Subject: Three-rotor trainer for our flying club

Hello,

We teach radio-controlled flying to teenagers and want our own three-rotor helicopter-type craft for the lessons, about 40 a year for us and our partner clubs. Pupils lose track of which way a craft points, so its heading must be readable at 50 m. The instructor also follows the flight on a video screen.

Each rotor should lift 14 N at full throttle on a fresh pack, and the craft should hover for 12 minutes. It must take our four-cell packs (14.8 V, 3.3 Ah, 150 × 44 × 34 mm, 345 g, 60 A plug) and our cameras (74 wide, 50 high, 26 mm deep, with their own cell). Camera, video link and heading marker come to 0.15 kg. Please keep the flying mass under 1.4 kg and the width over the propeller tips under 1 m.

We fly outdoors on dry days in breezes up to 8 m/s, and land on a hard court, so keep everything but the feet 10 mm off the ground. With the propellers off, it has to go on a shelf bay 650 mm long, 150 mm wide and 500 mm high without unplugging anything. It must warn us before the pack is flat, and the motors must stop if the radio signal is lost.

Pupils crash. A broken front arm should be changed at the field in 15 minutes with hand tools.

Everything apart from motors, electronics and packs should cost us no more than £40 a craft in materials and outside work. Our workshop does light woodwork and model making. The laser takes sheet up to 400 × 300 mm and 6 mm thick, but no metal, and we have no lathe. Small jobs can be sent out.

Regards,
The workshop lead

## Design

## What the lessons ask of it

The pieces add up to an estimated 1.2 kg, against an aim of 1.1 kg. I size for 1.2 kg, so each rotor hovers on 1.2 × 9.81 / 3 = 3.9 N. Full throttle gives 42 N, 3.6 times the weight. That sets the two main load cases: 14 N up at each boom tip, and everything hung from the hub at 3.6 g. Crashes exceed both, so cheap pieces must give way first.

Forty craft at £40 is £1,600 a year, less than one injection mould is likely to cost. The frame is therefore cut, drilled or printed, with no tooling.

## Main choices

| Question | Taken | Rejected, and why |
|---|---|---|
| Storage | front booms fold aft on one screw each | Fixed Y: 641 mm over the front motors, against a 150 mm bay. Detachable booms: wires to unplug |
| Yaw | tail rotor tilts 35° each way | Second tail rotor: 19 A more on 57 A, past the 60 A plug. Vane: for the same side force it must turn the slipstream 35°, where a flat plate stalls |
| Booms | 12.8 mm square pine | 10 mm pine: 38 MPa at the pivot hole at full thrust, against 16. Carbon tube: dearer, and the £40 has to cover the whole frame |
| Pack and camera | one tray hung on four spring wires | Camera alone on foam: 76 g is too light to sit still |

## Lift and flight time

A 254 mm propeller needs an ideal 22 W to hover on 3.9 N. Three at 45 % overall efficiency take 147 W, or 10 A. Using 80 % of 3.3 Ah gives 15.8 minutes. A 203 mm propeller would give 12.7, which leaves little margin.

The motors are bought outrunners of 750 rpm per volt, driving 10 × 4.5 inch propellers directly. At an estimated 9,700 rpm on a fresh pack each gives 14 N and draws 19 A.

## Booms that bend little and break cheaply

The front booms are 350 mm long and put the front rotors 608 mm apart, 862 mm over the tips. Using the whole metre would add 77 mm to each boom and double its deflection.

With the whole moment taken at the pivot hole, stress is 14 × 311 / 265 mm³ = 16 MPa. The tail boom sees the same at its rear screw grooves: 14 × 306 / 268 mm³. Straight-grained pine carries about 60 MPa.

Motors, legs and speed controllers are held by cable ties. In a crash an 80 N tie should go before a motor does.

## A hub that folds

Two 1.6 mm glass-epoxy plates clamp the booms. Each front boom turns on an M3 screw 27 mm off the centre line and opens against a second screw, at 63° from straight ahead. The front rotors turn so that their drag presses the booms onto these stops.

At full thrust the boom's root pushes on the lower plate with 14 × 286 / 40 = 100 N; the pivot screw clamps with 250 N. Two disc springs under each pivot nut keep much of the folding friction when the wood shrinks.

## Steering with the tail

Two rotors turn one way and one the other, which leaves 0.065 N m of drag in hover. The tail balances it by leaning asin(0.065 / (3.9 × 0.34)) = 2.8°. The rest of the 35° is for steering.

The servo sits in line with the hinge and drives the platform through its horn, with no linkage to work loose. An M3 screw in a steel sleeve carries the thrust, so the servo's shaft does not. The worst demand is estimated at 0.21 N m: 0.16 from the rotor's gyroscopic effect in a fast pitch, 0.03 to accelerate and 0.02 from weight. The servo stalls at 0.4 N m.

## Hanging the pack and camera

Pack, camera and tray make about 0.48 kg on four 1.6 mm wires, which bow outward past the 44 mm pack. At 3.6 g, two wires alone would see 8.5 × 27 / 0.40 mm³ = 570 MPa; hard 301 wire stands about 1,000. The pack lies forward and the camera aft to balance it. The camera looks aft because the pack blocks the view ahead. The hub screws over the pack end inside tee nuts, whose flat flanges stand 17 mm above it.

## Showing the heading

A white arrow 356 mm long stands on edge above the hub on two 4 mm bamboo rods. Its 40 mm shaft spans 2.8 minutes of arc at 50 m, and the eye resolves about one. An 8 m/s side wind pushes it with 0.8 N. Most of the area lies ahead of the front rod, so that rod takes 1.3 N and the rear one 0.5 N the other way. The stress from a side wind is at most 1.3 × 283 / 6.3 mm³ = 58 MPa, against about 100 for bamboo, but such thin rods let the arrow sway and twist in gusts.

From dead ahead or astern the arrow is only a 6.5 mm edge, 0.4 minutes of arc. A panel 120 mm square therefore stands across its shaft, glued to the back of its head. It is yellow ahead and black astern, so the two sides differ in brightness as well as colour. It spans 8 minutes of arc, and is no wider than the folded craft. An 8 m/s head wind pushes it with 0.66 N, which gives 0.66 × 288 / 6.3 = 30 MPa if one rod takes it all. A slanting wind loads the rods both ways, with at most √(58² + 30²) = 65 MPa in a hover. Flying into the breeze at only 2 m/s makes that 65 × (10 / 8)² = 102 MPa, so the rods must be thicker.

## Who makes what

| Piece | Material | Process, and what it asks |
|---|---|---|
| Hub plates | FR4 | bare boards from a board house; flat outline, round holes |
| Booms, nose spacer | pine | sawn, notched or grooved; booms drilled in a jig and painted |
| Legs, antenna post | acetal, 3 mm | laser; all features in one plane |
| Motor mounts | phenolic laminate, 3 mm | routed and countersunk |
| Tilt base and platform | PA12 | powder-printed outside; bores finished by reamer or drill |
| Hinge sleeve | stainless tube | sawn, deburred |
| Tray, shelf, wire holders | plywood, 3 and 6 mm | laser; sockets and nut holes drilled in a jig |
| Suspension wires | spring steel | bent |
| Arrow | foam core, card faces | laser; within the 400 mm bed |
| Panel | two coloured cards, 0.5 mm each | laser; slotted to slide up the arrow's shaft, glued back to back |
| Flight controller | FR4 | board house, then soldered |

## Power and wires

The pack feeds a soldered splice between the plates, then three 30 A speed controllers on the booms. Two of their regulators supply 5 V to board, receiver and servo. Motor wires run under the booms, outside the ties that hold legs, motors and servo, so those ties close on wood. The front supply wires leave the hub in loops that let the booms fold. The board sounds a buzzer from 14.4 V down. The receiver cuts the throttle when the signal is lost.

## Building and mending

Booms and splice go between the plates first, then the pivot and stop screws, the tray, motors, tail hinge, legs and electronics. Arrow and propellers follow, and the pack is plugged in last. A front boom comes off with one pivot screw and eight ties. The tail boom slides out aft once its twelve ties are cut, the rods' glue is warmed, the two rearmost screws are drawn and the front pair slackened. The control board stays on for both.

## Against the brief

- **14 N a rotor:** calculated for a bare propeller, with nothing to spare; to be tested with its guard on.
- **12 minutes:** 15.8 calculated at 1.2 kg, but only 15.8 / (1.4 / 1.2)^1.5 = 12.5 if the additions below bring it to 1.4 kg; to be tested with them on.
- **Pack, camera and 0.15 kg payload:** met; the 44 mm pack lies on a 50 mm tray, the 74 mm camera on a 76 mm shelf, and the payload is within the 1.2 kg lifted.
- **Under 1.4 kg:** about 1.21 kg estimated, which leaves 0.19 kg for the thicker rods, guards, fuse and switch asked for below; to be weighed with them.
- **Under 1 m:** met bare, 862 mm; the guards must reach less than 69 mm past the tips.
- **Video for the instructor:** a transmitter is fitted; its range is to be tested. The club has to be asked whether a view aft serves; if not, the camera must move ahead of the pack.
- **Shelf bay:** met, about 555 × 122 × 440 mm of the 650 × 150 × 500 mm, over the wire loops and arrow, as it rests when folded.
- **10 mm off the ground:** met standing, 15.5 mm at the tray holders, about 14 with sag; hard landings to be tested, and the legs lengthened if the tray dips below 10 mm.
- **Heading at 50 m:** by calculation the arrow reads from the side, and the panel, at 8 minutes of arc, from ahead and astern. Both are to be tested at 50 m, also against a bright sky, which darkens the panel's yellow side.
- **8 m/s breeze:** the rods hold the arrow and its panel in a hover only; thicker ones have to be worked out for the craft's top airspeed. The arrow's sway and the handling are then to be tested.
- **Flat-pack warning, signal loss:** provided; to be tested.
- **Boom change in 15 minutes:** to be tested.
- **£40:** not costed; materials, boards, printing and other outside work must be priced before release.

I accept these weak spots, save where a change is named:

- Full throttle draws an estimated 57 A through a 60 A plug. This stays open until the current is measured; above 60 A, the propellers must change, or the club be asked for larger plugs.
- The pack has no fuse or protection board; the buzzer is its only guard. A fuse and a hand switch must go into the plus lead at the plug, against a short in a crash and a pack run flat on the shelf. Both must carry the estimated 57 A, and neither may open in flight, which would stop all three rotors; the fuse's rating has to be worked out from the measured current.
- The propellers are bare, and a finger can reach the gap at the servo's spline beside one. Each propeller needs a guard that comes off with it for the shelf; the guards' weight and loss of thrust have to be worked out against the 14 N, the 12 minutes and the tail servo. The gap needs no cover: it is 0.5 mm wide, between faces that turn on one axis, and cannot pinch a finger.
- Folding the booms while holding the tray would bend the wires, so hold the hub.
- With the booms folded, all three feet lie far aft, so the craft tips nose down by about 3° and rests on its front tray holder.
- The centre of mass lies about 9 mm aft of the rotors' middle. Sliding the pack 20 mm forward takes back 6 mm.
- The tail leg shows in the camera's picture.
- The controller's pin-out and gyro axes must be checked against its firmware before boards are ordered.

The model that follows shows the craft without the fuse, switch and guards, and still with the 4 mm rods. All of these hold up its release, because someone could be hurt.

design.py (build123d, millimetres) builds the pieces and their assembly, and ends with product, the parts list, where each made piece names the folder of its shop programs. Its other words: bodies: what moves as one, the first standing still; joins: how the copies of a body hold; joints: a tree, each at 0 in the pose drawn; holds_by: the pair that keeps a setting, or hand, or load; stops: copies that meet at the end of a range; cables: drawn only; order: each copy with the way it comes from, and how far; show: about six seconds of the product at work; yearly: how many are made in a year; spec: the ratings, loads, sizes and flows of such a product; drives: what moves each axis; tools: tool points with their payload; balances: it walks, flies, swims or balances. Part 1 of 3:

FILE: design.py
"""Scratch-built tricopter: wooden booms between two hub plates, a tilting tail rotor, a wire-hung camera tray and a heading arrow.

+x is aft along the tail boom, -y the craft's left; the origin lies on the ground under the middle of the three rotors.
"""
from math import asin, atan, atan2, cos, degrees, hypot, pi, radians, sin, sqrt, tan

from build123d import *


# ---- Hub plate; its x runs aft from the line of the folding pivots
PLATE_T = 1.6  # stock glass-epoxy
PLATE_NOSE, PLATE_NOSE_Y, PLATE_NOSE_R = -61, 20, 5
PLATE_TAIL, PLATE_TAIL_Y = 67, 14.5
PLATE_WAIST = (24, 22.5)
WING_Y, WING_FRONT, WING_REAR = 49.5, -27, -7.5
NOTCH_X, NOTCH_R, PLATE_CORNER_R = -9, 7, 0.5
M3, M3_CLEAR, M3_PITCH = 3, 3.2, 0.5
PIVOT_Y = 27
STOP_SCREW = (-17, 43)
NOSE_SCREW = (-47, 14.7)
TAIL_SCREW_X, TAIL_SCREW_Y = (31, 61), 6.5
PIVOT_X = -27  # the pivot line, ahead of the rotors' middle
PIVOT_SCREW_L, HOLDER_SCREW_L = 25, 22
DISC, DISC_CONE, DISC_LAND = (8, 3.2, 0.5), 0.1, 0.4  # two disc springs in series under each pivot's nut, their 0.2 cones pressed half flat

# ---- Booms
BOOM, BOOM_TOP = 12.8, 99
FRONT_L, PIVOT_IN, PIVOT_HOLE, FRONT_TIP = 350, 15, 3.1, 24
TAIL_L, TAIL_ROOT, TAIL_TIP = 370, 24, 27
SPACER_L, SPACER_GROOVE = 30, 3  # the nose screws lie in grooves in its ends, this far behind its middle
NOTCH_W, NOTCH_DEEP = 3, 0.8  # across a boom's underside, for each tie that holds a motor
FOLD = 117
BOOM_LOW = BOOM_TOP - BOOM
DECK, BELLY = BOOM_TOP + PLATE_T, BOOM_LOW - PLATE_T
FRONT_REACH = FRONT_L - PIVOT_IN - FRONT_TIP
TAIL_REACH = TAIL_ROOT + TAIL_L - TAIL_TIP
STOP_DX, STOP_DY = -STOP_SCREW[0], STOP_SCREW[1] - PIVOT_Y
SWEEP = degrees(atan2(STOP_DY, STOP_DX) + asin((BOOM + M3) / 2 / hypot(STOP_DX, STOP_DY)))  # the open boom lies on its stop screw

# ---- Leg, foot on y = 0 and outer top corner on x = 0; the antenna post is one without its foot, upturned
LEG_T, LEG_RIM, LEG_RUNG, LEG_R = 3, 2.6, 2.2, 0.8
LEG_TOP, LEG_NECK, LEG_SHOULDER = -36, (-39, 87), (-47, 75)
LEG_INNER, LEG_FOOT, LEG_OUTER, LEG_KNEE, LEG_FOOT_R = (-27, 41), (-22, -11), (2.5, 44), (0.5, 81), 2.5
LEG_SPINE = (-23, -16.5)
LEG_RUNGS = (18, 29, 40, 51.5, 63, 73.5)
LEG_TIES, LEG_SLOT = (-7, -25), (3.6, 3)
FRONT_LEG_IN, TAIL_LEG_IN, POST_X, POST_CUT = 21, 52, 138, 15
LOOM = 4.6  # depth of the motor wires under a boom
POST_TOP = BOOM_LOW + BOOM_TOP

# ---- Motor: outrunner 2714, M3 holes on the 16 x 19 standard cross
MOTOR_D, MOTOR_H, MOTOR_FOOT, MOTOR_SKIRT = 33, 30, 4.5, 6
MOTOR_HOLES = [(span / 2 * cos(radians(a)), span / 2 * sin(radians(a))) for span, a in ((16, 45), (19, 135), (16, 225), (19, 315))]
TUBE_D, TUBE_TOP, SHAFT_D = 11.5, 25.5, 4
BEARING_D, BEARING_W, BEARING_RACE, BEARING_LOW = 9, 4, 5.6, 2  # size 684
STATOR_D, STATOR_HUB, STACK, STACK_Z, TEETH, TOOTH_W, SHOE = 27, 14.5, 14, 9.5, 12, 2, 0.9
COIL_W, COIL_IN, COIL_END = 4, 8, 1.8
POLES, MAGNET_T, AIR_GAP, COVER_T = 14, 1.5, 0.25, 3
CLIP_GROOVE, CLIP_T = 3.2, 0.6
ADAPTER_D, ADAPTER_H, STUD_D, STUD_L = 19, 3, 6, 19
LEAD_Z, LEAD_WINDOW, LEAD_END = 2.6, (6.4, 3), 12
INLET_D, INLET_R = 5, 12  # three air inlets in its base, between the screws

# ---- Propeller 10 x 4.5 inch: rows of radius, chord and thickness
PROP_PITCH, HUB_D, HUB_H = 114, 19, 8
BLADE = [(7, 10, 4.5), (16, 14, 3.6), (32, 22, 3), (55, 28, 2.6), (80, 27, 2.2), (104, 20, 1.7), (120, 12, 1.2), (127, 4, 0.7)]
BLADE_STEEPEST = 28
THRUST = 14  # newtons a rotor at 9,700 rpm, full throttle on a fresh pack; it hovers on 3.9 at 5,100
WASHER_D, WASHER_TOP_D, WASHER_H = 23, 13, 3.5
FRONT_PROP_AT, TAIL_PROP_AT = 30, -25

# ---- Front motor mount: a cross, with the motor turned so that its air inlets lie open between the arms
MOUNT_T, MOUNT_CROSS, MOUNT_EAR, MOUNT_BARB, MOUNT_BORE, MOUNT_TIE, MOUNT_R = 3, (30, 12), 22, 1.5, 7, 18, 1.1
MOUNT_TURN = -45
MOUNT_HOLES = [tuple(Vector(hole).rotate(Axis.Z, MOUNT_TURN))[:2] for hole in MOTOR_HOLES]
SINK_D = 6.8  # ISO 10642 M3

# ---- Tail servo, mini size with a 21-tooth spline
SERVO_L, SERVO_W, SERVO_UP, SERVO_DOWN, SERVO_AX = 27, 13, 6.8, 15.9, 6.5
SERVO_EARS, SERVO_EAR_T, SERVO_EAR_PITCH = 36, 2.5, 31.5
SERVO_BOSS, SERVO_BOSS_H, SERVO_COVER = 11.6, 4, 5.6
SERVO_LEAD, LEAD_NOTCH = 4, 5  # its lead leaves the short end, this far from the floor
SPLINE_D, SPLINE_H, SPLINE_TEETH, SPLINE_IN, SPLINE_SCREW, SPLINE_SCREW_L = 4.8, 3, 21, 2, 2, 4
SPLINE_TOP = SERVO_UP + SERVO_BOSS_H + SPLINE_H
HORN_HUB, HORN_H, HORN_GAP, HORN_T, HORN_REACH, HORN_TIP, HORN_SCREWS = 7.2, 3.7, 0.5, 1.5, 16, 4.4, (7, 12)

# ---- Tilt hinge; x from the tail rotor's axis, z from the top of the boom
TILT, TILT_Z, TILT_GAP, LEAD_IN, SLOT_FLOOR = 35, 12.5, 0.4, 0.4, 1.2
TILT_BASE_FRONT, TILT_BASE_W, LUG_R, BARREL_R = -55.5, 16.2, 4.5, 3.9
FRONT_LUG, REAR_LUG = (-17.7, -10.7), (16.5, 20.5)
LIP_FRONT, LIP_H, BOOM_PLAY = -37, 2, 0.2  # two lips straddle the boom
CHEEK_TOP, SERVO_PLAY = 16, 0.1  # the ties draw two cheeks onto the servo's case
NUT_POCKET, NUT_POCKET_L = 5.7, 4  # across the flats, for an ISO 10511 M3
HINGE_D, HINGE_WALL, BARREL_BORE, HINGE_SCREW_L = 4, 0.4, 4.05, 40  # the screw and its nut clamp a steel tube, on which the barrel turns
PLATFORM_D, PLATFORM_LOW, PLATFORM_T, PLATFORM_NECK, NECK_VENT = 31, 17.3, 4.4, 16, 9
WALL_X, WALL_R, WALL_TOP, WALL_TOP_R, WALL_BORE = -23.1, 5.5, 27, 3, 4.5
HORN_POCKET, HORN_POCKET_TOP, HORN_PLAY = 1.2, 22, 0.05  # the horn lies in a pocket of the wall
HEAD_ROOM, HORN_PILOT, HORN_PILOT_L, HORN_SCREW_L = 6.2, 1.7, 6.5, 6.5
HINGE_TIES, SERVO_TIES, TAIL_BULLETS = (-21, 14.5), (-49.5, -41), -3
SERVO_X = WALL_X - (SERVO_UP + SERVO_BOSS_H + HORN_GAP + HORN_H)
SERVO_LEAD_X = SERVO_X - SERVO_DOWN + SERVO_LEAD
BARREL_FRONT, BARREL_REAR = FRONT_LUG[1] + TILT_GAP, REAR_LUG[0] - TILT_GAP
WALL_REAR, NUT_SEAT = FRONT_LUG[0] - TILT_GAP, FRONT_LUG[0] + NUT_POCKET_L
HINGE_L = REAR_LUG[1] - NUT_SEAT

# ---- Tray and its wire suspension
TRAY_T, TRAY_Z, TRAY_Y, TRAY_R = 3, 21.5, 25, 5
TRAY_FRONT, TRAY_FRONT_Y, TRAY_TAPER = -154, 9, -108
SHELF_FRONT, SHELF_REAR, SHELF_Y = 68, 126, 38
HOLDER_T, HOLDER_R, HOLDER_EDGE, TRAY_HOLDER_L = 6, 2, 5, 18
TEE_EDGE = 8  # wood round each tee nut, from its middle
NOSE_HOLDER, TAIL_HOLDER = (-62, NOSE_SCREW[0] + TEE_EDGE), (TAIL_SCREW_X[0] - TEE_EDGE, TAIL_SCREW_X[1] + TEE_EDGE)
TEE_FLANGE, TEE_T, TEE_BARREL, TEE_H, TEE_HOLE = 9, 0.8, 4.2, 5.5, 4.15  # M3 tee nuts; the hub's screws end inside them, so that no tip points at the pack
WIRE_D, WIRE_END, WIRE_BEND, WIRE_BOW, WIRE_ARC = 1.6, 12.5, 3.2, 32.5, 150  # 120 long, its ends bent square at 15
WIRE_Y, WIRE_HOLE, WIRE_DEEP, WIRE_IN = 11, 1.7, 12, 11.5
WIRE_SPAN = 2 * (WIRE_BOW * sin(radians(WIRE_ARC / 2)) + WIRE_BEND * cos(radians(WIRE_ARC / 2)))
WIRE_HIGH, WIRE_LOW = BELLY - HOLDER_T / 2, TRAY_Z - HOLDER_T / 2
WIRE_LOW_Y = WIRE_Y + sqrt(WIRE_SPAN**2 - (WIRE_HIGH - WIRE_LOW) ** 2)

# ---- What the tray carries
PAD_T, PAD_R = 1.5, 2
BATTERY, BATTERY_X, BATTERY_PAD = (150, 44, 34), -31, (120, 40, 2)
CAMERA, CAMERA_X, CAMERA_FACE_T, CAMERA_R, CAMERA_PAD = (26, 74, 50), 111, 3, 4, (20, 62)
LENS_D, LENS_L, LENS_AT, LENS_BARREL = 27, 8, (18, 33), 20
BATTERY_STRAP_W, BATTERY_STRAP_X, CAMERA_STRAP_W, STRAP_T = 25, 6, 16, 1.2
LOAD_Z, BATTERY_Z = TRAY_Z + TRAY_T + PAD_T, TRAY_Z + TRAY_T + BATTERY_PAD[2]

# ---- Flight controller, 50.5 square with holes on 45, and receiver; pins on the 2.54 standard pitch
BOARD, BOARD_T, BOARD_R, BOARD_HOLES, BOARD_HOLE, BOARD_X = 50.5, 1.6, 2, 45, 3, 2  # it lies between the pivot screws and the rearmost screws
BOARD_PAD, BOARD_PAD_T, BOARD_PAD_X = (12, 28), 5, 17  # two strips, with a lane for a spanner between them
PITCH, PIN, PIN_HOLE, PIN_UP, PIN_DOWN, HEADER_H = 2.54, 0.64, 1, 6, 3, 2.5
OUTPUTS, OUTPUT_AT, INPUTS, INPUT_AT = 8, (7, 20.75), 5, (1, -20.75)
ISP_AT, BUZZER_PINS_AT, SENSE_PINS_AT = (15, -20.75), (-22.5, 16.5), (-22.5, -16.5)
DISPLAY, DISPLAY_X, DISPLAY_LEDGE = (22, 33, 3.5), 6, 4
DISPLAY_PINS, DISPLAY_PIN_X, BACKLIGHT_PIN = 7, -3, (9, 14)  # its pins pass through the board
PLUG_T, PLUG_H, GRIP = 2.5, 14, 0.02  # sockets are this much tighter than their pins
RECEIVER, RECEIVER_X, RECEIVER_BAY, RECEIVER_PAD = (24, 40, 10), -52, 7, (20, 32)
BUZZER_D, BUZZER_H, BUZZER_X = 12, 9.5, -31.5  # the low-battery alarm
ARCH_Z, ARCH_LEAN = 134, 16  # the receiver's five leads arch over the board
BOARD_Z = DECK + BOARD_PAD_T
PLUG_Z = BOARD_Z + BOARD_T + HEADER_H

# ---- Power
ESC, FRONT_ESC, TAIL_ESC, ESC_TIES = (44, 8, BOOM + LOOM), 77, 102, (-15, 13)  # on the booms' far sides
BULLET_D, BULLET_L, BULLET_PITCH, FRONT_BULLETS = 4.4, 30, 4.2, -85
XT60, XT60_PINS, XT60_PIN_D, XT60_AT, XT60_WAY = (15.8, 8.2, 12), 7.2, 3.5, (79, 3, 115), (-0.2, 0.85, 0.45)
XT60_DROP = 21  # from the pair's middle to where the battery's leads turn down, inside the folded boom
VIDEO_FUSE, VIDEO_FUSE_AT = (3.5, 14), (8, -11, BOOM_TOP - 4)
SPLICE, SPLICE_X = (20, 14, 11), -38  # it hangs on its leads, clear of both plates, so that they close on the booms alone
BALANCE_PLUG, BALANCE_AT = (12.5, 4, 8), (49, -46, 73)
TIE_W, TIE_T, TIE_HEAD = 2.5, 1, (4.7, 5, 3.6)
LOOM_TIES = (160, 160, 245)

# ---- Video link
VTX, VTX_X, VTX_Z, VTX_TIES = (25, 11, 58), 121.5, 104, (121, 144.5)
SMA_D, SMA_PITCH, SMA_L, SMA_X, SMA_NUT, SMA_NUT_H = 6.35, 0.7, 11, 2.5, 8, 12  # SMA, 1/4-36
VTX_SOCKET, USB_SHELL, USB_GRIP, USB_AT = 4, (6.8, 3, 6), (10, 6.5, 14), (-29, 38)  # JST-XH and mini-USB
STEM_D, STEM_L, SLEEVE_D, SLEEVE_L, CAP_D, CAP_H, ANTENNA_LEAN = 4.5, 102, 5.5, 30, 40, 22, (2, -7.5)

# ---- Heading arrow, its origin at the middle of the neck
ARROW_T, ARROW_HEAD, ARROW_HEAD_W, ARROW_SHAFT, ARROW_SHAFT_W = 6, 120, 132, 236, 40
ARROW_AT, ARROW_TILT = (-39, 0, 387), 3
ARROW_PAPER = 0.25  # the paper on each side of its foam core
PANEL, PANEL_T, PANEL_PLAY = 120, 0.5, 0.4  # two square cards, back to back across the shaft, against the back of the head
ROD_D, ROD_HOLE, ROD_IN = 4, 4.1, 10
FRONT_ROD, REAR_ROD = (48, 2, 305), (99, 7.5, 322)  # x on the boom, lean aft, length

ON_FLOOR = (Align.CENTER, Align.CENTER, Align.MIN)


def both_sides(*points):
    return [(x, side * y) for x, y in points for side in (-1, 1)]


def row(count, pitch=PITCH):
    return [(k - (count - 1) / 2) * pitch for k in range(count)]


def pin_grid(rows, at=(0, 0), poles=3):
    return [(at[0] + x, at[1] + y) for x in row(rows) for y in row(poles)]


def corners_near(sketch, points):
    return [sketch.vertices().sort_by_distance((*point, 0))[0] for point in points]


SHORT_SCREWS = both_sides((0, PIVOT_Y), STOP_SCREW)
NOSE_SCREWS = both_sides(NOSE_SCREW)
TAIL_SCREWS = both_sides(*[(x, TAIL_SCREW_Y) for x in TAIL_SCREW_X])
HUB_HOLES = SHORT_SCREWS + NOSE_SCREWS + TAIL_SCREWS
FRONT_NOTCHES = [PIVOT_IN + FRONT_REACH + x for x in (-MOUNT_TIE, MOUNT_TIE)]
TAIL_NOTCHES = [TAIL_REACH - TAIL_ROOT + x for x in HINGE_TIES]
DISPLAY_HOLES = pin_grid(1, (DISPLAY_PIN_X, 0), DISPLAY_PINS) + both_sides(BACKLIGHT_PIN)
ARROW_PLACE = Location(ARROW_AT, (0, ARROW_TILT, 0)) * Rot(90, 0, 0) * Pos(0, 0, -ARROW_T / 2)
PANEL_PLACE = ARROW_PLACE * Plane((0, 0, ARROW_T / 2), (0, 1, 0), (1, 0, 0)).location  # its z runs aft along the arrow
TAIL_BOOM_PLACE = Pos(PIVOT_X + TAIL_ROOT, 0, BOOM_LOW)
LENS_PLACE = Location((CAMERA[0] / 2, *LENS_AT), (0, 90, 0))
USB_PLACE = Plane((-CAMERA[0] / 2, *USB_AT), (0, 1, 0), (-1, 0, 0)).location


def rod_place(rod):
    """Where a rod's lower end stands, its z along the rod."""
    x, lean, _ = rod
    return Location((x, 0, BOOM_TOP), (0, lean, 0)) * Pos(0, 0, -ROD_IN)


# ======== Frame


def make_hub_plate():
    with BuildPart() as plate:
        with BuildSketch() as outline:
            with BuildLine():
                Polyline((PLATE_NOSE, 0), (PLATE_NOSE, PLATE_NOSE_Y), (NOTCH_X, PLATE_NOSE_Y), (WING_FRONT, WING_Y), (WING_REAR, WING_Y))
                ThreePointArc((WING_REAR, WING_Y), PLATE_WAIST, (PLATE_TAIL, PLATE_TAIL_Y))
                Polyline((PLATE_TAIL, PLATE_TAIL_Y), (PLATE_TAIL, 0), (PLATE_NOSE, 0))
            make_face()
            mirror(about=Plane.XZ)
            fillet(corners_near(outline, both_sides((NOTCH_X, PLATE_NOSE_Y))), NOTCH_R)
            fillet(corners_near(outline, both_sides((PLATE_NOSE, PLATE_NOSE_Y))), PLATE_NOSE_R)
            fillet(corners_near(outline, both_sides((WING_FRONT, WING_Y), (WING_REAR, WING_Y), (PLATE_TAIL, PLATE_TAIL_Y))), PLATE_CORNER_R)
            with Locations(*HUB_HOLES):
                Circle(M3_CLEAR / 2, mode=Mode.SUBTRACT)
        extrude(amount=PLATE_T)
    return plate.part


def make_front_boom():
    with BuildPart() as boom:
        Box(FRONT_L, BOOM, BOOM, align=(Align.MIN, Align.CENTER, Align.MIN))
        with Locations((PIVOT_IN, 0, BOOM)):
            Hole(PIVOT_HOLE / 2)
        with Locations(*[(x, 0) for x in FRONT_NOTCHES]):
            Box(NOTCH_W, BOOM, NOTCH_DEEP, align=ON_FLOOR, mode=Mode.SUBTRACT)
    return boom.part


def make_tail_boom():
    with BuildPart() as boom:
        Box(TAIL_L, BOOM, BOOM, align=(Align.MIN, Align.CENTER, Align.MIN))
        with BuildSketch():
            with Locations(*[(x - TAIL_ROOT, y) for x, y in TAIL_SCREWS]):  # side grooves for the clamping screws
                Circle(M3_CLEAR / 2)
            with Locations(*both_sides((0, TAIL_SCREW_Y))):  # the front pair run out at the root, so that the boom slides out aft past their bolts
                Rectangle(TAIL_SCREW_X[0] - TAIL_ROOT, M3_CLEAR, align=(Align.MIN, Align.CENTER))
        extrude(amount=BOOM, mode=Mode.SUBTRACT)
        with Locations(*[(x, 0) for x in TAIL_NOTCHES]):
            Box(NOTCH_W, BOOM, NOTCH_DEEP, align=ON_FLOOR, mode=Mode.SUBTRACT)
        with Locations(*[TAIL_BOOM_PLACE.inverse() * rod_place(rod) for rod in (FRONT_ROD, REAR_ROD)]):  # the rods' sockets
            Cylinder(ROD_HOLE / 2, 2 * ROD_IN, align=ON_FLOOR, mode=Mode.SUBTRACT)
    return boom.part


def make_nose_spacer():
    with BuildPart() as spacer:
        Box(BOOM, SPACER_L, BOOM, align=ON_FLOOR)
        with BuildSketch():
            with Locations(*both_sides((SPACER_GROOVE, SPACER_L / 2))):
                SlotCenterToCenter(SPACER_L - 2 * NOSE_SCREW[1], M3_CLEAR, rotation=90)
        extrude(amount=BOOM, mode=Mode.SUBTRACT)
    return spacer.part


def leg_outline():
    with BuildSketch() as blank:
        with BuildLine():
            Polyline(LEG_KNEE, (0, BOOM_TOP), (LEG_TOP, BOOM_TOP), LEG_NECK, LEG_SHOULDER)
            ThreePointArc(LEG_SHOULDER, LEG_INNER, (LEG_FOOT[0], 0))
            Line((LEG_FOOT[0], 0), (LEG_FOOT[1], 0))
            ThreePointArc((LEG_FOOT[1], 0), LEG_OUTER, LEG_KNEE)
        make_face()
    return blank.sketch


def make_leg():
    blank = leg_outline()
    with BuildSketch() as windows:  # what the rim, the spine and the rungs leave open
        add(blank)
        offset(amount=-LEG_RIM, kind=Kind.INTERSECTION)
        with Locations((0, LEG_RUNGS[0])):
            Rectangle(2 * BOOM_TOP, LEG_RUNGS[-1] - LEG_RUNGS[0], align=(Align.CENTER, Align.MIN), mode=Mode.INTERSECT)
        with Locations((LEG_SPINE[0], 0)):
            Rectangle(LEG_SPINE[1] - LEG_SPINE[0], BOOM_TOP, align=(Align.MIN, Align.MIN), mode=Mode.SUBTRACT)
            Rectangle(BOOM_TOP, LEG_RUNGS[3], align=(Align.MAX, Align.MIN), mode=Mode.SUBTRACT)
        with Locations(*[(0, y) for y in LEG_RUNGS]):
            Rectangle(2 * BOOM_TOP, LEG_RUNG, mode=Mode.SUBTRACT)
        fillet(windows.vertices(), LEG_R)
    with BuildPart() as leg:
        with BuildSketch() as outline:
            add(blank)
            fillet(corners_near(outline, [(x, 0) for x in LEG_FOOT]), LEG_FOOT_R)
            fillet(corners_near(outline, [(0, BOOM_TOP), (LEG_TOP, BOOM_TOP), LEG_NECK, LEG_SHOULDER]), LEG_R)
            add(windows.sketch, mode=Mode.SUBTRACT)
            with Locations(*[(x, BOOM_LOW) for x in LEG_TIES]):
                RectangleRounded(*LEG_SLOT, 0.5, align=(Align.CENTER, Align.MAX), mode=Mode.SUBTRACT)
        extrude(amount=LEG_T)
    return leg.part


def make_antenna_post():
    leg = make_leg()
    with BuildPart() as post:
        add(leg)
        split(bisect_by=Plane.XZ.offset(-POST_CUT), keep=Keep.BOTTOM)
        fillet(post.edges().filter_by(Axis.Z).group_by(Axis.Y)[0], LEG_FOOT_R)
    return post.part


def make_motor_mount():
    barb_x = MOUNT_TIE + TIE_W / 2 + MOUNT_R  # the barbs keep the ties on the ears
    with BuildPart() as mount:
        with BuildSketch() as outline:
            SlotOverall(*MOUNT_CROSS, rotation=90)
            Rectangle(2 * MOUNT_EAR, BOOM)
            with Locations(*[(side * (barb_x + MOUNT_EAR) / 2, 0) for side in (-1, 1)]):
                Rectangle(MOUNT_EAR - barb_x, BOOM + 2 * MOUNT_BARB)
            fillet(corners_near(outline, both_sides((-barb_x, BOOM / 2), (barb_x, BOOM / 2))), MOUNT_R)
            fillet(corners_near(outline, both_sides((-MOUNT_CROSS[1] / 2, BOOM / 2), (MOUNT_CROSS[1] / 2, BOOM / 2))), INLET_D / 2)
            Circle(MOUNT_BORE / 2, mode=Mode.SUBTRACT)  # room under the shaft's end
        extrude(amount=MOUNT_T)
        with Locations(*[Location((x, y, 0), (180, 0, 0)) for x, y in MOUNT_HOLES]):
            CounterSinkHole(M3_CLEAR / 2, SINK_D / 2, counter_sink_angle=90)
    return mount.part


# ======== Tail tilt


def across(x):
    """The plane across the boom at x: its own x is y, its own y is z."""
    return Plane.YZ.offset(x)


def bore_mouth(part, x, bore):
    """The edge of the hinge's bore at x."""
    rims = [edge for edge in part.edges().filter_by(GeomType.CIRCLE) if abs(edge.radius - bore / 2) < 0.01]
    return min(rims, key=lambda edge: (edge.arc_center - Vector(x, 0, TILT_Z)).length)


def make_tilt_base():
    from_front = (Align.MIN, Align.CENTER, Align.MIN)
    with BuildPart() as base:
        with Locations((TILT_BASE_FRONT, 0, 0)):
            Box(REAR_LUG[1] - TILT_BASE_FRONT, TILT_BASE_W, MOUNT_T, align=from_front)
            Box(SERVO_X + SERVO_UP - TILT_BASE_FRONT, TILT_BASE_W, CHEEK_TOP, align=from_front)
        with Locations((TILT_BASE_FRONT, 0, TILT_Z - SERVO_AX)):  # the servo's cradle, between the cheeks
            Box(SERVO_X + SERVO_UP - TILT_BASE_FRONT, SERVO_W + SERVO_PLAY, CHEEK_TOP, align=from_front, mode=Mode.SUBTRACT)
        with Locations((SERVO_X + SERVO_EAR_T / 2, 0, SLOT_FLOOR)):  # its lower ear stands in this pocket
            Box(SERVO_EAR_T + TILT_GAP, SERVO_W + SERVO_PLAY, TILT_Z, align=ON_FLOOR, mode=Mode.SUBTRACT)
        chamfer([edge for edge in base.edges().filter_by(Axis.X).group_by(Axis.Z)[-1] if abs(edge.center().Y) < TILT_BASE_W / 2 - 0.1], LEAD_IN)
        with BuildSketch():  # the notch for the servo's lead
            SlotCenterPoint((TILT_BASE_FRONT, 0), (SERVO_LEAD_X, 0), LEAD_NOTCH)
        extrude(amount=TILT_Z, mode=Mode.SUBTRACT)
        with BuildSketch(across(LIP_FRONT)):
            inner, outer = (BOOM + BOOM_PLAY) / 2, TILT_BASE_W / 2
            Polygon((inner, 0), (inner, LEAD_IN - LIP_H), (inner + LEAD_IN, -LIP_H), (outer, -LIP_H), (outer, 0), align=None)
            mirror(about=Plane.YZ)
        extrude(amount=REAR_LUG[1] - LIP_FRONT)
        with Locations(*both_sides(*[(x, TILT_BASE_W / 2) for x in (*HINGE_TIES, TAIL_BULLETS)])):  # the ties lie in these gaps, against the wood
            Box(NOTCH_W, TILT_BASE_W - BOOM, 2 * MOUNT_T, mode=Mode.SUBTRACT)
        for front, rear in (FRONT_LUG, REAR_LUG):
            with BuildSketch(across(front)):
                with Locations((0, TILT_Z)):
                    Circle(LUG_R)
                Polygon((-BOOM / 2, MOUNT_T), (BOOM / 2, MOUNT_T), (LUG_R, TILT_Z), (-LUG_R, TILT_Z), align=None)
                with Locations((0, TILT_Z)):
                    Circle(HINGE_D / 2, mode=Mode.SUBTRACT)
            extrude(amount=rear - front)
        with BuildSketch(across(FRONT_LUG[0])):  # the hinge screw's lock nut is captive in the front lug
            with Locations((0, TILT_Z)):
                RegularPolygon(NUT_POCKET / 2, 6, major_radius=False)
        extrude(amount=NUT_POCKET_L, mode=Mode.SUBTRACT)
        chamfer([bore_mouth(base, rear, HINGE_D) for _, rear in (FRONT_LUG, REAR_LUG)], LEAD_IN)
    return base.part


def make_hinge_sleeve():
    return ring(HINGE_D, HINGE_D - 2 * HINGE_WALL, HINGE_L)


def horn_outline(play=0):
    """The horn's hub and arm; the arm points along -x."""
    hub, tip = HORN_HUB / 2 + play, HORN_TIP / 2 + play
    with BuildSketch() as outline:
        Circle(hub)
        Polygon((0, -hub), (0, hub), (-HORN_REACH, tip), (-HORN_REACH, -tip), align=None)
        with Locations((-HORN_REACH, 0)):
            Circle(tip)
    return outline.sketch


def make_tilt_platform():
    pocket, shoulder = horn_outline(HORN_PLAY), PLATFORM_LOW + PLATFORM_T
    with BuildPart() as platform:
        with BuildSketch(Plane.XY.offset(PLATFORM_LOW)):
            Circle(PLATFORM_D / 2)
            with Locations((WALL_REAR, 0)):
                Rectangle(-WALL_REAR, PLATFORM_NECK, align=(Align.MIN, Align.CENTER))
            Rectangle(BARREL_REAR, 2 * BARREL_R, align=(Align.MIN, Align.CENTER))
            with Locations(*both_sides((0, PLATFORM_D / 2))):  # openings under the motor's three air inlets
                SlotCenterToCenter(PLATFORM_D - 2 * INLET_R, INLET_D, rotation=90, mode=Mode.SUBTRACT)
            with Locations((-INLET_R, 0)):
                SlotOverall(NECK_VENT, INLET_D, rotation=90, mode=Mode.SUBTRACT)
        extrude(amount=PLATFORM_T)
        with BuildSketch(across(BARREL_FRONT)):  # the barrel between the base's lugs
            with Locations((0, TILT_Z)):
                Circle(BARREL_R)
                Rectangle(2 * BARREL_R, PLATFORM_LOW - TILT_Z, align=(Align.CENTER, Align.MIN))
                Circle(BARREL_BORE / 2, mode=Mode.SUBTRACT)
        extrude(amount=BARREL_REAR - BARREL_FRONT)
        chamfer(bore_mouth(platform, BARREL_REAR, BARREL_BORE), LEAD_IN)
        with BuildSketch(across(WALL_X - HORN_POCKET)) as wall:  # the wall that the servo's horn is screwed to
            Polygon((WALL_R, TILT_Z), (WALL_R, shoulder), (WALL_TOP_R, WALL_TOP), (-WALL_TOP_R, WALL_TOP), (-WALL_R, shoulder), (-WALL_R, TILT_Z), align=None)
            fillet(wall.vertices().group_by(Axis.Y)[-1], WALL_TOP_R / 2)
            with Locations((0, TILT_Z)):
                Circle(WALL_R)
                Circle(WALL_BORE / 2, mode=Mode.SUBTRACT)  # room for the spline screw's head and the hinge screw's tip
        extrude(amount=WALL_REAR - WALL_X + HORN_POCKET)
        with BuildSketch(across(WALL_X)):
            with Locations(Location((0, TILT_Z), -90)):
                add(pocket)
            with Locations((0, HORN_POCKET_TOP)):
                Rectangle(2 * WALL_R, WALL_TOP, align=(Align.CENTER, Align.MIN))
        extrude(amount=-HORN_POCKET, mode=Mode.SUBTRACT)
        with BuildSketch(across(WALL_X)):
            with Locations(*[(0, TILT_Z + reach) for reach in HORN_SCREWS]):
                Circle(HORN_PILOT / 2)
        extrude(amount=HORN_PILOT_L, mode=Mode.SUBTRACT)
        with Locations(*[(x, y, PLATFORM_LOW) for x, y in MOTOR_HOLES]):
            Cylinder(M3_CLEAR / 2, PLATFORM_T, align=ON_FLOOR, mode=Mode.SUBTRACT)
            Cylinder(HEAD_ROOM / 2, PLATFORM_LOW, align=(Align.CENTER, Align.CENTER, Align.MAX), mode=Mode.SUBTRACT)
    return platform.part


def make_servo_case():
    middle = SERVO_AX - SERVO_L / 2
    with BuildPart() as case:
        with BuildSketch(Plane.XY.offset(-SERVO_DOWN)):
            with Locations((middle, 0)):
                RectangleRounded(SERVO_L, SERVO_W, 0.6)
        extrude(amount=SERVO_DOWN + SERVO_UP)
        for z in (3.6, -10.2):  # seams between lid, middle and floor
            with BuildSketch(Plane.XY.offset(z)):
                with Locations((middle, 0)):
                    Rectangle(SERVO_L + 1, SERVO_W + 1)
                    Rectangle(SERVO_L - 0.5, SERVO_W - 0.5, mode=Mode.SUBTRACT)
            extrude(amount=0.25, mode=Mode.SUBTRACT)
        with BuildSketch():
            with Locations((middle, 0)):
                RectangleRounded(SERVO_EARS, SERVO_W, 1)
                with GridLocations(SERVO_EAR_PITCH, 0, 2, 1):
                    Circle(1, mode=Mode.SUBTRACT)
        extrude(amount=SERVO_EAR_T)
        with BuildSketch(Plane.XY.offset(SERVO_UP)):
            Circle(SERVO_BOSS / 2)
            with Locations((-SERVO_BOSS / 2 - 0.8, 0)):
                Circle(SERVO_COVER / 2)
        extrude(amount=SERVO_BOSS_H)
        with Locations((0, 0, SERVO_UP + SERVO_BOSS_H)):
            Hole(SPLINE_D / 2 + 0.2, SPLINE_IN)
        with Locations((SERVO_AX, 0, SERVO_LEAD - SERVO_DOWN)):  # where the lead comes out
            Box(3, 3.9, 1.7, mode=Mode.SUBTRACT)
    return case.part


def spline_sketch(diameter):
    with BuildSketch() as spline:
        Circle(diameter / 2)
        with PolarLocations(SPLINE_D / 2, SPLINE_TEETH):
            Rectangle(0.1 * SPLINE_D, 1.3 * SPLINE_D / SPLINE_TEETH, mode=Mode.SUBTRACT)
    return spline.sketch


def make_servo_output():
    spline = spline_sketch(SPLINE_D)
    with BuildPart() as output:
        with Locations((0, 0, SERVO_UP + SERVO_BOSS_H - SPLINE_IN)):
            Cylinder(SPLINE_D / 2, SPLINE_IN + 0.4, align=ON_FLOOR)
        with BuildSketch(Plane.XY.offset(SERVO_UP + SERVO_BOSS_H)):
            add(spline)
        extrude(amount=SPLINE_H)
        with Locations((0, 0, SPLINE_TOP)):
            Hole(SPLINE_SCREW / 2, SPLINE_SCREW_L)
    return output.part


def make_servo_horn():
    spline, outline = spline_sketch(SPLINE_D - GRIP), horn_outline()
    with BuildPart() as horn:
        Cylinder(HORN_HUB / 2, HORN_H, align=ON_FLOOR)
        with BuildSketch(Plane.XY.offset(HORN_H - HORN_T)):
            add(outline)
            with Locations((-HORN_REACH, 0)):
                Circle(0.6, mode=Mode.SUBTRACT)
            with Locations(*[(-reach, 0) for reach in HORN_SCREWS]):  # two of its holes, opened for the screws
                Circle(1.15, mode=Mode.SUBTRACT)
        extrude(amount=HORN_T)
        with BuildSketch():
            add(spline)
        extrude(amount=SPLINE_H - HORN_GAP, mode=Mode.SUBTRACT)
        with Locations((0, 0, HORN_H)):
            Hole(SPLINE_SCREW / 2 + 0.1)
    return horn.part


# ======== Motor and propeller


def ring(outer, inner, height, z=0):
    with BuildPart() as part:
        with BuildSketch(Plane.XY.offset(z)):
            Circle(outer / 2)
            Circle(inner / 2, mode=Mode.SUBTRACT)
        extrude(amount=height)
    return part.part


def make_motor_base():
    with BuildPart() as base:
        Cylinder(MOTOR_D / 2, MOTOR_SKIRT, align=ON_FLOOR)
        chamfer(base.edges().sort_by(Axis.Z)[0], 1)
        with Locations((0, 0, MOTOR_SKIRT)):
            Hole(MOTOR_D / 2 - 1, MOTOR_SKIRT - MOTOR_FOOT)
        Cylinder(TUBE_D / 2, TUBE_TOP, align=ON_FLOOR)
        Cylinder(BEARING_D / 2 - 1, TUBE_TOP, align=ON_FLOOR, mode=Mode.SUBTRACT)  # the step between the bearings
        Cylinder(BEARING_D / 2, BEARING_LOW + BEARING_W, align=ON_FLOOR, mode=Mode.SUBTRACT)
        with Locations((0, 0, TUBE_TOP)):
            Hole(BEARING_D / 2, BEARING_W)
        with Locations(*MOTOR_HOLES):
            Cylinder(M3 / 2, MOTOR_FOOT, align=ON_FLOOR, mode=Mode.SUBTRACT)
        with PolarLocations(INLET_R, 3, 90, 270):  # air inlets
            Cylinder(INLET_D / 2, MOTOR_FOOT, align=ON_FLOOR, mode=Mode.SUBTRACT)
        with Locations((LEAD_END, 0, MOTOR_FOOT)):  # where the leads come out
            Box(MOTOR_D, *LEAD_WINDOW, align=(Align.MIN, Align.CENTER, Align.MAX), mode=Mode.SUBTRACT)
    return base.part


def make_motor_stator():
    with BuildPart() as stator:
        with BuildSketch(Plane.XY.offset(STACK_Z)):
            Circle(STATOR_D / 2)
            Circle(STATOR_D / 2 - SHOE, mode=Mode.SUBTRACT)
            with PolarLocations(STATOR_D / 2, TEETH, 180 / TEETH):
                Rectangle(4 * SHOE, 1.6, mode=Mode.SUBTRACT)
            with PolarLocations(0, TEETH):
                Rectangle((STATOR_D - SHOE) / 2, TOOTH_W, align=(Align.MIN, Align.CENTER))
            Circle(STATOR_HUB / 2)
            Circle(TUBE_D / 2, mode=Mode.SUBTRACT)
        extrude(amount=STACK)
    return stator.part


def make_motor_windings():
    with BuildPart() as windings:
        with BuildSketch(*[Plane(Rot(0, 0, k * 360 / TEETH) * across(COIL_IN).location) for k in range(TEETH)]):
            with Locations((0, STACK_Z + STACK / 2)):
                RectangleRounded(COIL_W, STACK + 2 * COIL_END, 1.5)
                Rectangle(TOOTH_W, STACK, mode=Mode.SUBTRACT)
        extrude(amount=STATOR_D / 2 - SHOE - 0.3 - COIL_IN)
        with BuildSketch(Plane.XY.offset(MOTOR_SKIRT + 0.5)):  # the phase connections
            Circle(COIL_IN + 3)
            Circle(COIL_IN + 1, mode=Mode.SUBTRACT)
        extrude(amount=STACK_Z - MOTOR_SKIRT - COIL_END)
    return windings.part


def make_motor_magnets():
    inner = STATOR_D / 2 + AIR_GAP
    with BuildPart() as magnets:
        with BuildSketch(Plane.XY.offset(STACK_Z - 1)):
            Circle(inner + MAGNET_T)
            Circle(inner, mode=Mode.SUBTRACT)
        extrude(amount=STACK + 1)
        with Locations((0, 0, STACK_Z)):  # gaps between the magnets, above their spacing ring
            with PolarLocations(inner, POLES):
                Box(4 * MAGNET_T, 1.4, STACK, align=ON_FLOOR, mode=Mode.SUBTRACT)
    return magnets.part


def make_motor_bell():
    low = MOTOR_SKIRT + 0.5
    with BuildPart() as bell:
        with Locations((0, 0, low)):
            Cylinder(MOTOR_D / 2, MOTOR_H - low, align=ON_FLOOR)
            chamfer(bell.edges().sort_by(Axis.Z)[-1], 1)
            Cylinder(STATOR_D / 2 + AIR_GAP + MAGNET_T, MOTOR_H - COVER_T - low, align=ON_FLOOR, mode=Mode.SUBTRACT)
        with Locations((0, 0, TUBE_TOP)):
            Cylinder(BEARING_RACE / 2, MOTOR_H - TUBE_TOP, align=ON_FLOOR)
        with Locations((0, 0, MOTOR_H)):
            Hole(SHAFT_D / 2)
            with PolarLocations(12.3, 6):  # air outlets
                Hole(2.4)
    return bell.part


def make_motor_shaft():
    with BuildPart() as shaft:
        with Locations((0, 0, CLIP_T)):
            Cylinder(SHAFT_D / 2, MOTOR_H - CLIP_T, align=ON_FLOOR)
        with BuildSketch(Plane.XY.offset(BEARING_LOW - CLIP_T)):
            Circle(SHAFT_D)
            Circle(CLIP_GROOVE / 2, mode=Mode.SUBTRACT)
        extrude(amount=CLIP_T, mode=Mode.SUBTRACT)
    return shaft.part


def make_motor_clip():
    with BuildPart() as clip:
        with BuildSketch(Plane.XY.offset(BEARING_LOW - CLIP_T)):
            Circle(BEARING_RACE / 2)
            Circle(CLIP_GROOVE / 2, mode=Mode.SUBTRACT)
            Rectangle(SHAFT_D, 0.8 * CLIP_GROOVE, align=(Align.MIN, Align.CENTER), mode=Mode.SUBTRACT)
        extrude(amount=CLIP_T)
    return clip.part


def make_bearing_outer_ring():
    return ring(BEARING_D, BEARING_RACE + 0.1, BEARING_W)


def make_bearing_inner_ring():
    return ring(BEARING_RACE, SHAFT_D, BEARING_W)


def make_propeller_adapter():
    with BuildPart() as adapter:
        with Locations((0, 0, MOTOR_H)):
            Cylinder(ADAPTER_D / 2, ADAPTER_H, align=ON_FLOOR)
            Cylinder(STUD_D / 2, ADAPTER_H + STUD_L, align=ON_FLOOR)
        chamfer(adapter.edges().sort_by(Axis.Z)[-1], 0.6)
    return adapter.part


def propeller(hand):
    """hand: 1 lifts when it turns anticlockwise, seen from above; -1 clockwise."""
    with BuildPart() as blade:
        for radius, chord, thick in BLADE:
            pitch = min(degrees(atan(PROP_PITCH / (2 * pi * radius))), BLADE_STEEPEST)
            with BuildSketch(Plane((radius, 0, HUB_H / 2), (0, hand * cos(radians(pitch)), sin(radians(pitch))), (hand, 0, 0))):
                with BuildLine():
                    nose, tail = (0.42 * chord, 0), (-0.58 * chord, 0)
                    Spline(nose, (0.28 * chord, 0.5 * thick), (0, 0.65 * thick), tail)
                    Spline(tail, (0, -0.3 * thick), (0.3 * chord, -0.3 * thick), nose)
                make_face()
        loft()
    with BuildPart() as prop:
        Cylinder(HUB_D / 2, HUB_H, align=ON_FLOOR)
        with PolarLocations(0, 2):
            add(blade.part)
        Cylinder(STUD_D / 2 + 0.05, HUB_H, align=ON_FLOOR, mode=Mode.SUBTRACT)
    return prop.part


def make_propeller():
    return propeller(1)


def make_reverse_propeller():
    return propeller(-1)


def make_propeller_washer():
    with BuildPart() as washer:
        with BuildSketch(Plane.XZ):
            bore = STUD_D / 2 + 0.1
            Polygon((bore, 0), (WASHER_D / 2, 0), (WASHER_D / 2, WASHER_H / 2), (WASHER_TOP_D / 2, WASHER_H), (bore, WASHER_H), align=None)
        revolve(axis=Axis.Z)
    return washer.part


# ======== Tray and suspension


def holder(front, rear, half_width, screws, mouth, wire_y):
    """A plywood block with two sockets for wire ends, drilled into its face at x = mouth."""
    with BuildPart() as block:
        with BuildSketch():
            with Locations(((front + rear) / 2, 0)):
                RectangleRounded(rear - front, 2 * half_width, HOLDER_R)
            for screw in screws:
                with Locations(screw):
                    Circle(TEE_HOLE / 2, mode=Mode.SUBTRACT)
        extrude(amount=HOLDER_T)
        with BuildSketch(across(mouth)):
            with Locations((-wire_y, HOLDER_T / 2), (wire_y, HOLDER_T / 2)):
                Circle(WIRE_HOLE / 2)
        extrude(amount=WIRE_DEEP, both=True, mode=Mode.SUBTRACT)
    return block.part


def make_nose_holder():
    return holder(*NOSE_HOLDER, NOSE_SCREW[1] + TEE_EDGE, NOSE_SCREWS, NOSE_HOLDER[0], WIRE_Y)


def make_tail_holder():
    return holder(*TAIL_HOLDER, WIRE_Y + HOLDER_EDGE, TAIL_SCREWS, TAIL_HOLDER[1], WIRE_Y)


def make_tray_holder():
    return holder(0, TRAY_HOLDER_L, WIRE_LOW_Y + HOLDER_EDGE, [], 0, WIRE_LOW_Y)


def wire_end(side):
    """The bow lies in x = 0 and bulges toward +y. Gives the bow's upper (1) or lower (-1) end, and its direction there."""
    half = radians(WIRE_ARC / 2)
    return Vector(0, WIRE_BEND * sin(half), side * WIRE_BOW * sin(half)), Vector(0, -sin(half), side * cos(half))


def make_suspension_wire():
    with BuildPart() as wire:
        with BuildLine() as path:
            for side in (1, -1):
                start, way = wire_end(side)
                bent = start + (way + Vector(1, 0, 0)) * WIRE_BEND
                TangentArc(start, bent, tangent=way)
                Line(bent, bent + Vector(WIRE_END, 0, 0))
            TangentArc(wire_end(1)[0], wire_end(-1)[0], tangent=-wire_end(1)[1])
        with BuildSketch(Plane((WIRE_BEND + WIRE_END, 0, WIRE_SPAN / 2), z_dir=(1, 0, 0))):
            Circle(WIRE_D / 2)
        sweep(path=path.wire())
    return wire.part


def make_tray():
    half = [(TRAY_FRONT, TRAY_FRONT_Y), (TRAY_TAPER, TRAY_Y), (SHELF_FRONT, TRAY_Y), (SHELF_FRONT, SHELF_Y), (SHELF_REAR, SHELF_Y)]
    with BuildPart() as tray:
        with BuildSketch() as outline:
            Polygon(*[(x, -y) for x, y in half], *half[::-1], align=None)
            fillet(outline.vertices(), TRAY_R)
        extrude(amount=TRAY_T)
    return tray.part


def slab(length, width, thickness, radius):
    with BuildPart() as part:
        with BuildSketch():
            RectangleRounded(length, width, radius)
        extrude(amount=thickness)
    return part.part


def make_camera_shelf():
    return slab(SHELF_REAR - SHELF_FRONT, 2 * SHELF_Y, TRAY_T, TRAY_R)


def make_battery_pad():  # hook tape on the tray and loop tape on the pack, drawn as one where they are pressed together
    return slab(*BATTERY_PAD, PAD_R)


def make_camera_pad():
    return slab(*CAMERA_PAD, PAD_T, PAD_R)


def make_battery():
    with BuildPart() as pack:
        Box(*BATTERY, align=ON_FLOOR)
        fillet(pack.edges(), 3)
    return pack.part


def camera_outline():
    with BuildSketch() as outline:
        RectangleRounded(CAMERA[1], CAMERA[2], CAMERA_R, align=(Align.CENTER, Align.MIN))
    return outline.sketch


def make_camera_body():
    outline, lens = camera_outline(), camera_lens()
    with BuildPart() as body:
        with BuildSketch(across(-CAMERA[0] / 2)):
            add(outline)
        extrude(amount=CAMERA[0] - CAMERA_FACE_T)
        fillet(body.faces().sort_by(Axis.X)[0].edges(), 1.5)
        with BuildSketch(across(CAMERA[0] / 2 - CAMERA_FACE_T)):  # the status display looks through the front
            with Locations((-21, 33)):
                RectangleRounded(14, 18, 1)
        extrude(amount=CAMERA_FACE_T - 0.5)
        with Locations(LENS_PLACE):
            add(lens)
        with Locations(USB_PLACE):
            Box(USB_SHELL[0] - GRIP, USB_SHELL[1] - GRIP, USB_SHELL[2], align=(Align.CENTER, Align.CENTER, Align.MAX), mode=Mode.SUBTRACT)
    return body.part


def make_camera_front():
    outline = camera_outline()
    with BuildPart() as front:
        with BuildSketch(across(CAMERA[0] / 2 - CAMERA_FACE_T)):
            add(outline)
        extrude(amount=CAMERA_FACE_T)
        fillet(front.faces().sort_by(Axis.X)[-1].edges(), 1)
        with BuildSketch(across(CAMERA[0] / 2)):
            with Locations((-21, 33)):
                RectangleRounded(14, 18, 1)
            with Locations(LENS_AT):
                Circle(LENS_BARREL / 2)
        extrude(amount=-CAMERA_FACE_T, mode=Mode.SUBTRACT)
        with BuildSketch(across(CAMERA[0] / 2)):  # mode button and two lamps
            with Locations((-21, 12)):
                Circle(6.5)
            with Locations((-7, 9), (-7, 15)):
                Circle(1.5)
        extrude(amount=0.8)
    return front.part


def camera_lens():
    with BuildPart() as lens:
        Cylinder(LENS_D / 2, LENS_L, align=ON_FLOOR)
        fillet(lens.edges().sort_by(Axis.Z)[-1], 2)
        Cylinder(LENS_BARREL / 2, CAMERA_FACE_T, align=(Align.CENTER, Align.CENTER, Align.MAX))
        with Locations((0, 0, LENS_L)):
            Hole(LENS_D / 2 - 4, 2.5)
        with BuildSketch(Plane.XZ):  # the domed glass
            with BuildLine():
                Polyline((0, LENS_L), (0, LENS_L - 2.5), (LENS_D / 2 - 5, LENS_L - 2.5))
                TangentArc((0, LENS_L), (LENS_D / 2 - 5, LENS_L - 2.5), tangent=(1, 0))
            make_face()
        revolve(axis=Axis.Z)
    return lens.part


# ======== Electronics


def make_flight_controller():
    with BuildPart() as board:
        with BuildSketch():
            RectangleRounded(BOARD, BOARD, BOARD_R)
            with GridLocations(BOARD_HOLES, BOARD_HOLES, 2, 2):
                Circle(BOARD_HOLE / 2, mode=Mode.SUBTRACT)
            with Locations(*pin_grid(OUTPUTS, OUTPUT_AT), *pin_grid(INPUTS, INPUT_AT), *pin_grid(2, ISP_AT), *pin_grid(1, BUZZER_PINS_AT, 2), *pin_grid(1, SENSE_PINS_AT, 2), *DISPLAY_HOLES):
                Circle(PIN_HOLE / 2, mode=Mode.SUBTRACT)
        extrude(amount=BOARD_T)
    return board.part


def make_controller_pad():
    return slab(*BOARD_PAD, BOARD_PAD_T, PAD_R)


def make_receiver_pad():
    return slab(*RECEIVER_PAD, PAD_T, PAD_R)


def header(rows, poles=3):
    with BuildPart() as part:
        Box(rows * PITCH, poles * PITCH, HEADER_H, align=ON_FLOOR)
        with Locations(*[(x, y, -PIN_DOWN) for x, y in pin_grid(rows, poles=poles)]):
            Box(PIN, PIN, PIN_DOWN + HEADER_H + PIN_UP, align=ON_FLOOR)
    return part.part


def make_output_header():
    return header(OUTPUTS)


def make_input_header():
    return header(INPUTS)


def make_programming_header():
    return header(2)


def make_alarm_header():
    return header(1, 2)


def make_display():
    with BuildPart() as display:
        Box(*DISPLAY, align=ON_FLOOR)
        with Locations((0, 0, DISPLAY[2])):  # the glass lies below its frame
            Box(DISPLAY[0] - 3, DISPLAY[1] - 3, 0.8, mode=Mode.SUBTRACT)
        with Locations((DISPLAY[0] / 2 - 1.5, 0, DISPLAY[2])):  # the ledge that carries its driver
            Box(DISPLAY_LEDGE, DISPLAY[1] - 3, 2, align=(Align.MAX, Align.CENTER, Align.CENTER), mode=Mode.SUBTRACT)
        with Locations(*[(x - DISPLAY_X, y, -PIN_DOWN) for x, y in DISPLAY_HOLES]):
            Box(PIN, PIN, PIN_DOWN, align=ON_FLOOR)
    return display.part


def crimp_plug(poles):
    with BuildPart() as plug:
        Box(PLUG_T, poles * PITCH, PLUG_H, align=ON_FLOOR)
        chamfer(plug.edges().filter_by(Axis.Z).group_by(Axis.X)[-1], 0.5)  # the key
        with Locations(*pin_grid(1, poles=poles)):
            Box(PIN - GRIP, PIN - GRIP, PIN_UP + 0.5, align=ON_FLOOR, mode=Mode.SUBTRACT)
    return plug.part


def make_signal_plug():
    return crimp_plug(3)


def make_alarm_plug():
    return crimp_plug(2)


def make_buzzer():
    with BuildPart() as buzzer:
        Cylinder(BUZZER_D / 2, BUZZER_H, align=ON_FLOOR)
        fillet(buzzer.edges().sort_by(Axis.Z)[-1], 0.6)
        with Locations((0, 0, BUZZER_H)):  # the sound hole
            Hole(1.1, 2)
    return buzzer.part


def make_receiver():
    bay = Plane((0, RECEIVER[1] / 2 - RECEIVER_BAY, RECEIVER[2] / 2), (1, 0, 0), (0, 1, 0))
    with BuildPart() as case:
        Box(*RECEIVER, align=ON_FLOOR)
        fillet(case.edges().filter_by(Axis.Z), 1.5)
        with BuildSketch(bay):
            Rectangle((INPUTS + 2) * PITCH + 0.4, 3 * PITCH + 0.4)
        extrude(amount=RECEIVER_BAY, mode=Mode.SUBTRACT)
        with BuildSketch(bay):
            with Locations(*pin_grid(INPUTS + 2)):
                Rectangle(PIN, PIN)
        extrude(amount=PIN_UP)
        with Locations((7, -12, RECEIVER[2])):  # bind button
            Cylinder(1.5, 1)
        with Locations((7, -7, RECEIVER[2])):  # the window of its lamp
            Box(3, 2.5, 1, mode=Mode.SUBTRACT)
    return case.part


def make_speed_controller():
    with BuildPart() as esc:
        Box(*ESC)
        fillet(esc.edges().filter_by(Axis.X), 1)
    return esc.part


def make_bullet_plugs():
    with BuildPart() as plugs:
        with BuildSketch(Plane.YZ):
            with Locations(*[(y, 0) for y in row(3, BULLET_PITCH)]):
                Circle(BULLET_D / 2)
        extrude(amount=BULLET_L / 2, both=True)
    return plugs.part


def xt60_half():
    with BuildPart() as half:
        with BuildSketch() as outline:
            Rectangle(XT60[0], XT60[1])
            chamfer(outline.vertices().group_by(Axis.X)[-1], 2.4)  # the keyed side
        extrude(amount=XT60[2])
        with Locations(*[(0, side * XT60[1] / 2, z) for side in (-1, 1) for z in (7, 8.5, 10)]):  # finger grooves
            Box(9, 0.8, 0.7, mode=Mode.SUBTRACT)
    return half.part

def make_battery_plug():
    half = xt60_half()
    with BuildPart() as plug:
        add(half)
        with GridLocations(XT60_PINS, 0, 2, 1):
            Cylinder((XT60_PIN_D - GRIP) / 2, 6, align=ON_FLOOR, mode=Mode.SUBTRACT)
    return plug.part


def make_harness_plug():
    half = xt60_half()
    with BuildPart() as plug:
        add(half)
        with GridLocations(XT60_PINS, 0, 2, 1):
            Cylinder(XT60_PIN_D / 2, 11)
    return plug.part


def make_harness_splice():
    with BuildPart() as splice:
        Box(*SPLICE)
        fillet(splice.edges().filter_by(Axis.X), 2)
    return splice.part


def make_video_fuse():
    with BuildPart() as fuse:
        Cylinder(VIDEO_FUSE[0] / 2, VIDEO_FUSE[1], align=ON_FLOOR)
    return fuse.part


def make_camera_plug():
    with BuildPart() as plug:
        Box(*USB_GRIP, align=ON_FLOOR)
        fillet(plug.edges().filter_by(Axis.Z), 1.5)
        Box(*USB_SHELL, align=(Align.CENTER, Align.CENTER, Align.MAX))
    return plug.part


def make_balance_plug():
    with BuildPart() as plug:
        Box(*BALANCE_PLUG, align=ON_FLOOR)
        with Locations(*[(x, 0, BALANCE_PLUG[2]) for x in row(5, 2.5)]):
            Box(1, 1, BALANCE_PLUG[2], mode=Mode.SUBTRACT)
    return plug.part


def make_video_transmitter():
    with BuildPart() as vtx:
        Box(*VTX, align=ON_FLOOR)
        fillet(vtx.edges().filter_by(Axis.Z), 1)
        with Locations(*[(x, -VTX[1] / 2, VTX[2] / 2) for x in row(6, 3.4)]):  # cooling slots
            Box(1.4, 3, 17, mode=Mode.SUBTRACT)
        with Locations((0, -VTX[1] / 2, VTX[2] - 8)):  # channel switches
            Box(12, 2, 6, mode=Mode.SUBTRACT)
            with GridLocations(3.4, 0, 3, 1):
                Box(1.6, 2, 3, align=(Align.CENTER, Align.MIN, Align.CENTER))
        Box(BALANCE_PLUG[0] - GRIP, BALANCE_PLUG[1] - GRIP, VTX_SOCKET, align=ON_FLOOR, mode=Mode.SUBTRACT)
        with Locations((SMA_X, 0, VTX[2])):
            Cylinder(SMA_D / 2, SMA_L, align=ON_FLOOR)
    return vtx.part


def make_antenna_plug():
    with BuildPart() as plug:
        with BuildSketch():
            RegularPolygon(SMA_NUT / 2, 6, major_radius=False)
        extrude(amount=SMA_NUT_H - 3)
        Cylinder(SMA_NUT / 2 - 0.3, SMA_NUT_H, align=ON_FLOOR)
        Cylinder(SMA_D / 2, SMA_NUT_H / 2, align=ON_FLOOR, mode=Mode.SUBTRACT)
        with Locations(Location((0, 0, SMA_NUT_H), (*ANTENNA_LEAN, 0))):
            Box(2 * SMA_NUT, 2 * SMA_NUT, 2, align=ON_FLOOR, mode=Mode.SUBTRACT)
            Cylinder(SLEEVE_D / 2, 2, align=(Align.CENTER, Align.CENTER, Align.MAX))
    return plug.part


def make_antenna_stem():
    with BuildPart() as stem:
        Cylinder(STEM_D / 2, STEM_L, align=ON_FLOOR)
    return stem.part


def make_antenna_sleeve():
    return ring(SLEEVE_D, STEM_D, SLEEVE_L)


def make_antenna_cap():
    with BuildPart() as cap:
        with BuildSketch(Plane.XZ) as section:
            Polygon((0, 0), (SLEEVE_D, 0), (CAP_D / 2, CAP_H / 6), (CAP_D / 2 - 1.5, CAP_H), (0, CAP_H), align=None)
            fillet(corners_near(section, [(CAP_D / 2, CAP_H)]), 8)
            fillet(corners_near(section, [(CAP_D / 2, CAP_H / 6)]), 2.5)
        revolve(axis=Axis.Z)
    return cap.part


# ======== Arrow


def arrow_outline():
    half = [(0, ARROW_HEAD_W / 2), (0, ARROW_SHAFT_W / 2), (ARROW_SHAFT, ARROW_SHAFT_W / 2)]
    with BuildSketch() as outline:
        Polygon((-ARROW_HEAD, 0), *[(x, -y) for x, y in half], *half[::-1], align=None)
    return outline.sketch


def make_arrow():
    outline = arrow_outline()
    with BuildPart() as arrow:
        extrude(outline, amount=ARROW_T, dir=(0, 0, 1))
        for rod in (FRONT_ROD, REAR_ROD):  # the rods are pushed through the foam core
            with Locations(ARROW_PLACE.inverse() * rod_place(rod)):
                Cylinder(ROD_HOLE / 2, rod[2], align=ON_FLOOR, mode=Mode.SUBTRACT)
    return arrow.part


def make_arrow_face():
    outline = arrow_outline()
    with BuildPart() as face:
        extrude(outline, amount=ARROW_PAPER, dir=(0, 0, 1))
    return face.part


def panel_card():
    with BuildPart() as card:
        with BuildSketch():
            Rectangle(PANEL, PANEL)
            Rectangle(ARROW_SHAFT_W + PANEL_PLAY, ARROW_T + 2 * ARROW_PAPER + PANEL_PLAY, mode=Mode.SUBTRACT)  # the arrow's shaft passes through
        extrude(amount=PANEL_T)
    return card.part


def make_front_panel():
    return panel_card()


def make_rear_panel():
    return panel_card()


def skewer(rod):
    with BuildPart() as part:
        Cylinder(ROD_D / 2, rod[2], align=ON_FLOOR)
    return part.part


def make_front_rod():
    return skewer(FRONT_ROD)


def make_rear_rod():
    return skewer(REAR_ROD)


# ======== Ties and straps, drawn shut round (y, z) outlines; on a boom z = 0 is its top, and its leg is on -y


def loop(outline, head_at, width=TIE_W, thickness=TIE_T, head=TIE_HEAD):
    """head_at: the middle of the head's seat on the outline, and the direction in which it stands out."""
    with BuildPart() as band:
        with BuildSketch(Plane.YZ):
            inner = Polygon(*outline, align=None)
            offset(amount=thickness)
            add(inner, mode=Mode.SUBTRACT)
        extrude(amount=width / 2, both=True)
        seat, out = head_at
        with BuildSketch(Plane((0, *seat), (1, 0, 0), (0, *out)).offset(thickness / 2)):
            RectangleRounded(head[0], head[1], 1)
        extrude(amount=head[2])
    return band.part


HALF, UNDER = BOOM / 2, -BOOM - LOOM
LOOM_Y = 1.8  # half the width of the wires' lowest row, with their room


def square_tie(top, low, leg=0):
    return loop([(-HALF - leg, top), (-HALF - leg, low), (HALF, low), (HALF, top)], ((HALF, -HALF), (1, 0)))


# The ties that hold legs, motors and servo close on the wood, and the wires pass outside them.
def make_leg_tie():
    return square_tie(0, -BOOM, LEG_T)


def make_mount_tie():
    return square_tie(MOUNT_T, NOTCH_DEEP - BOOM)
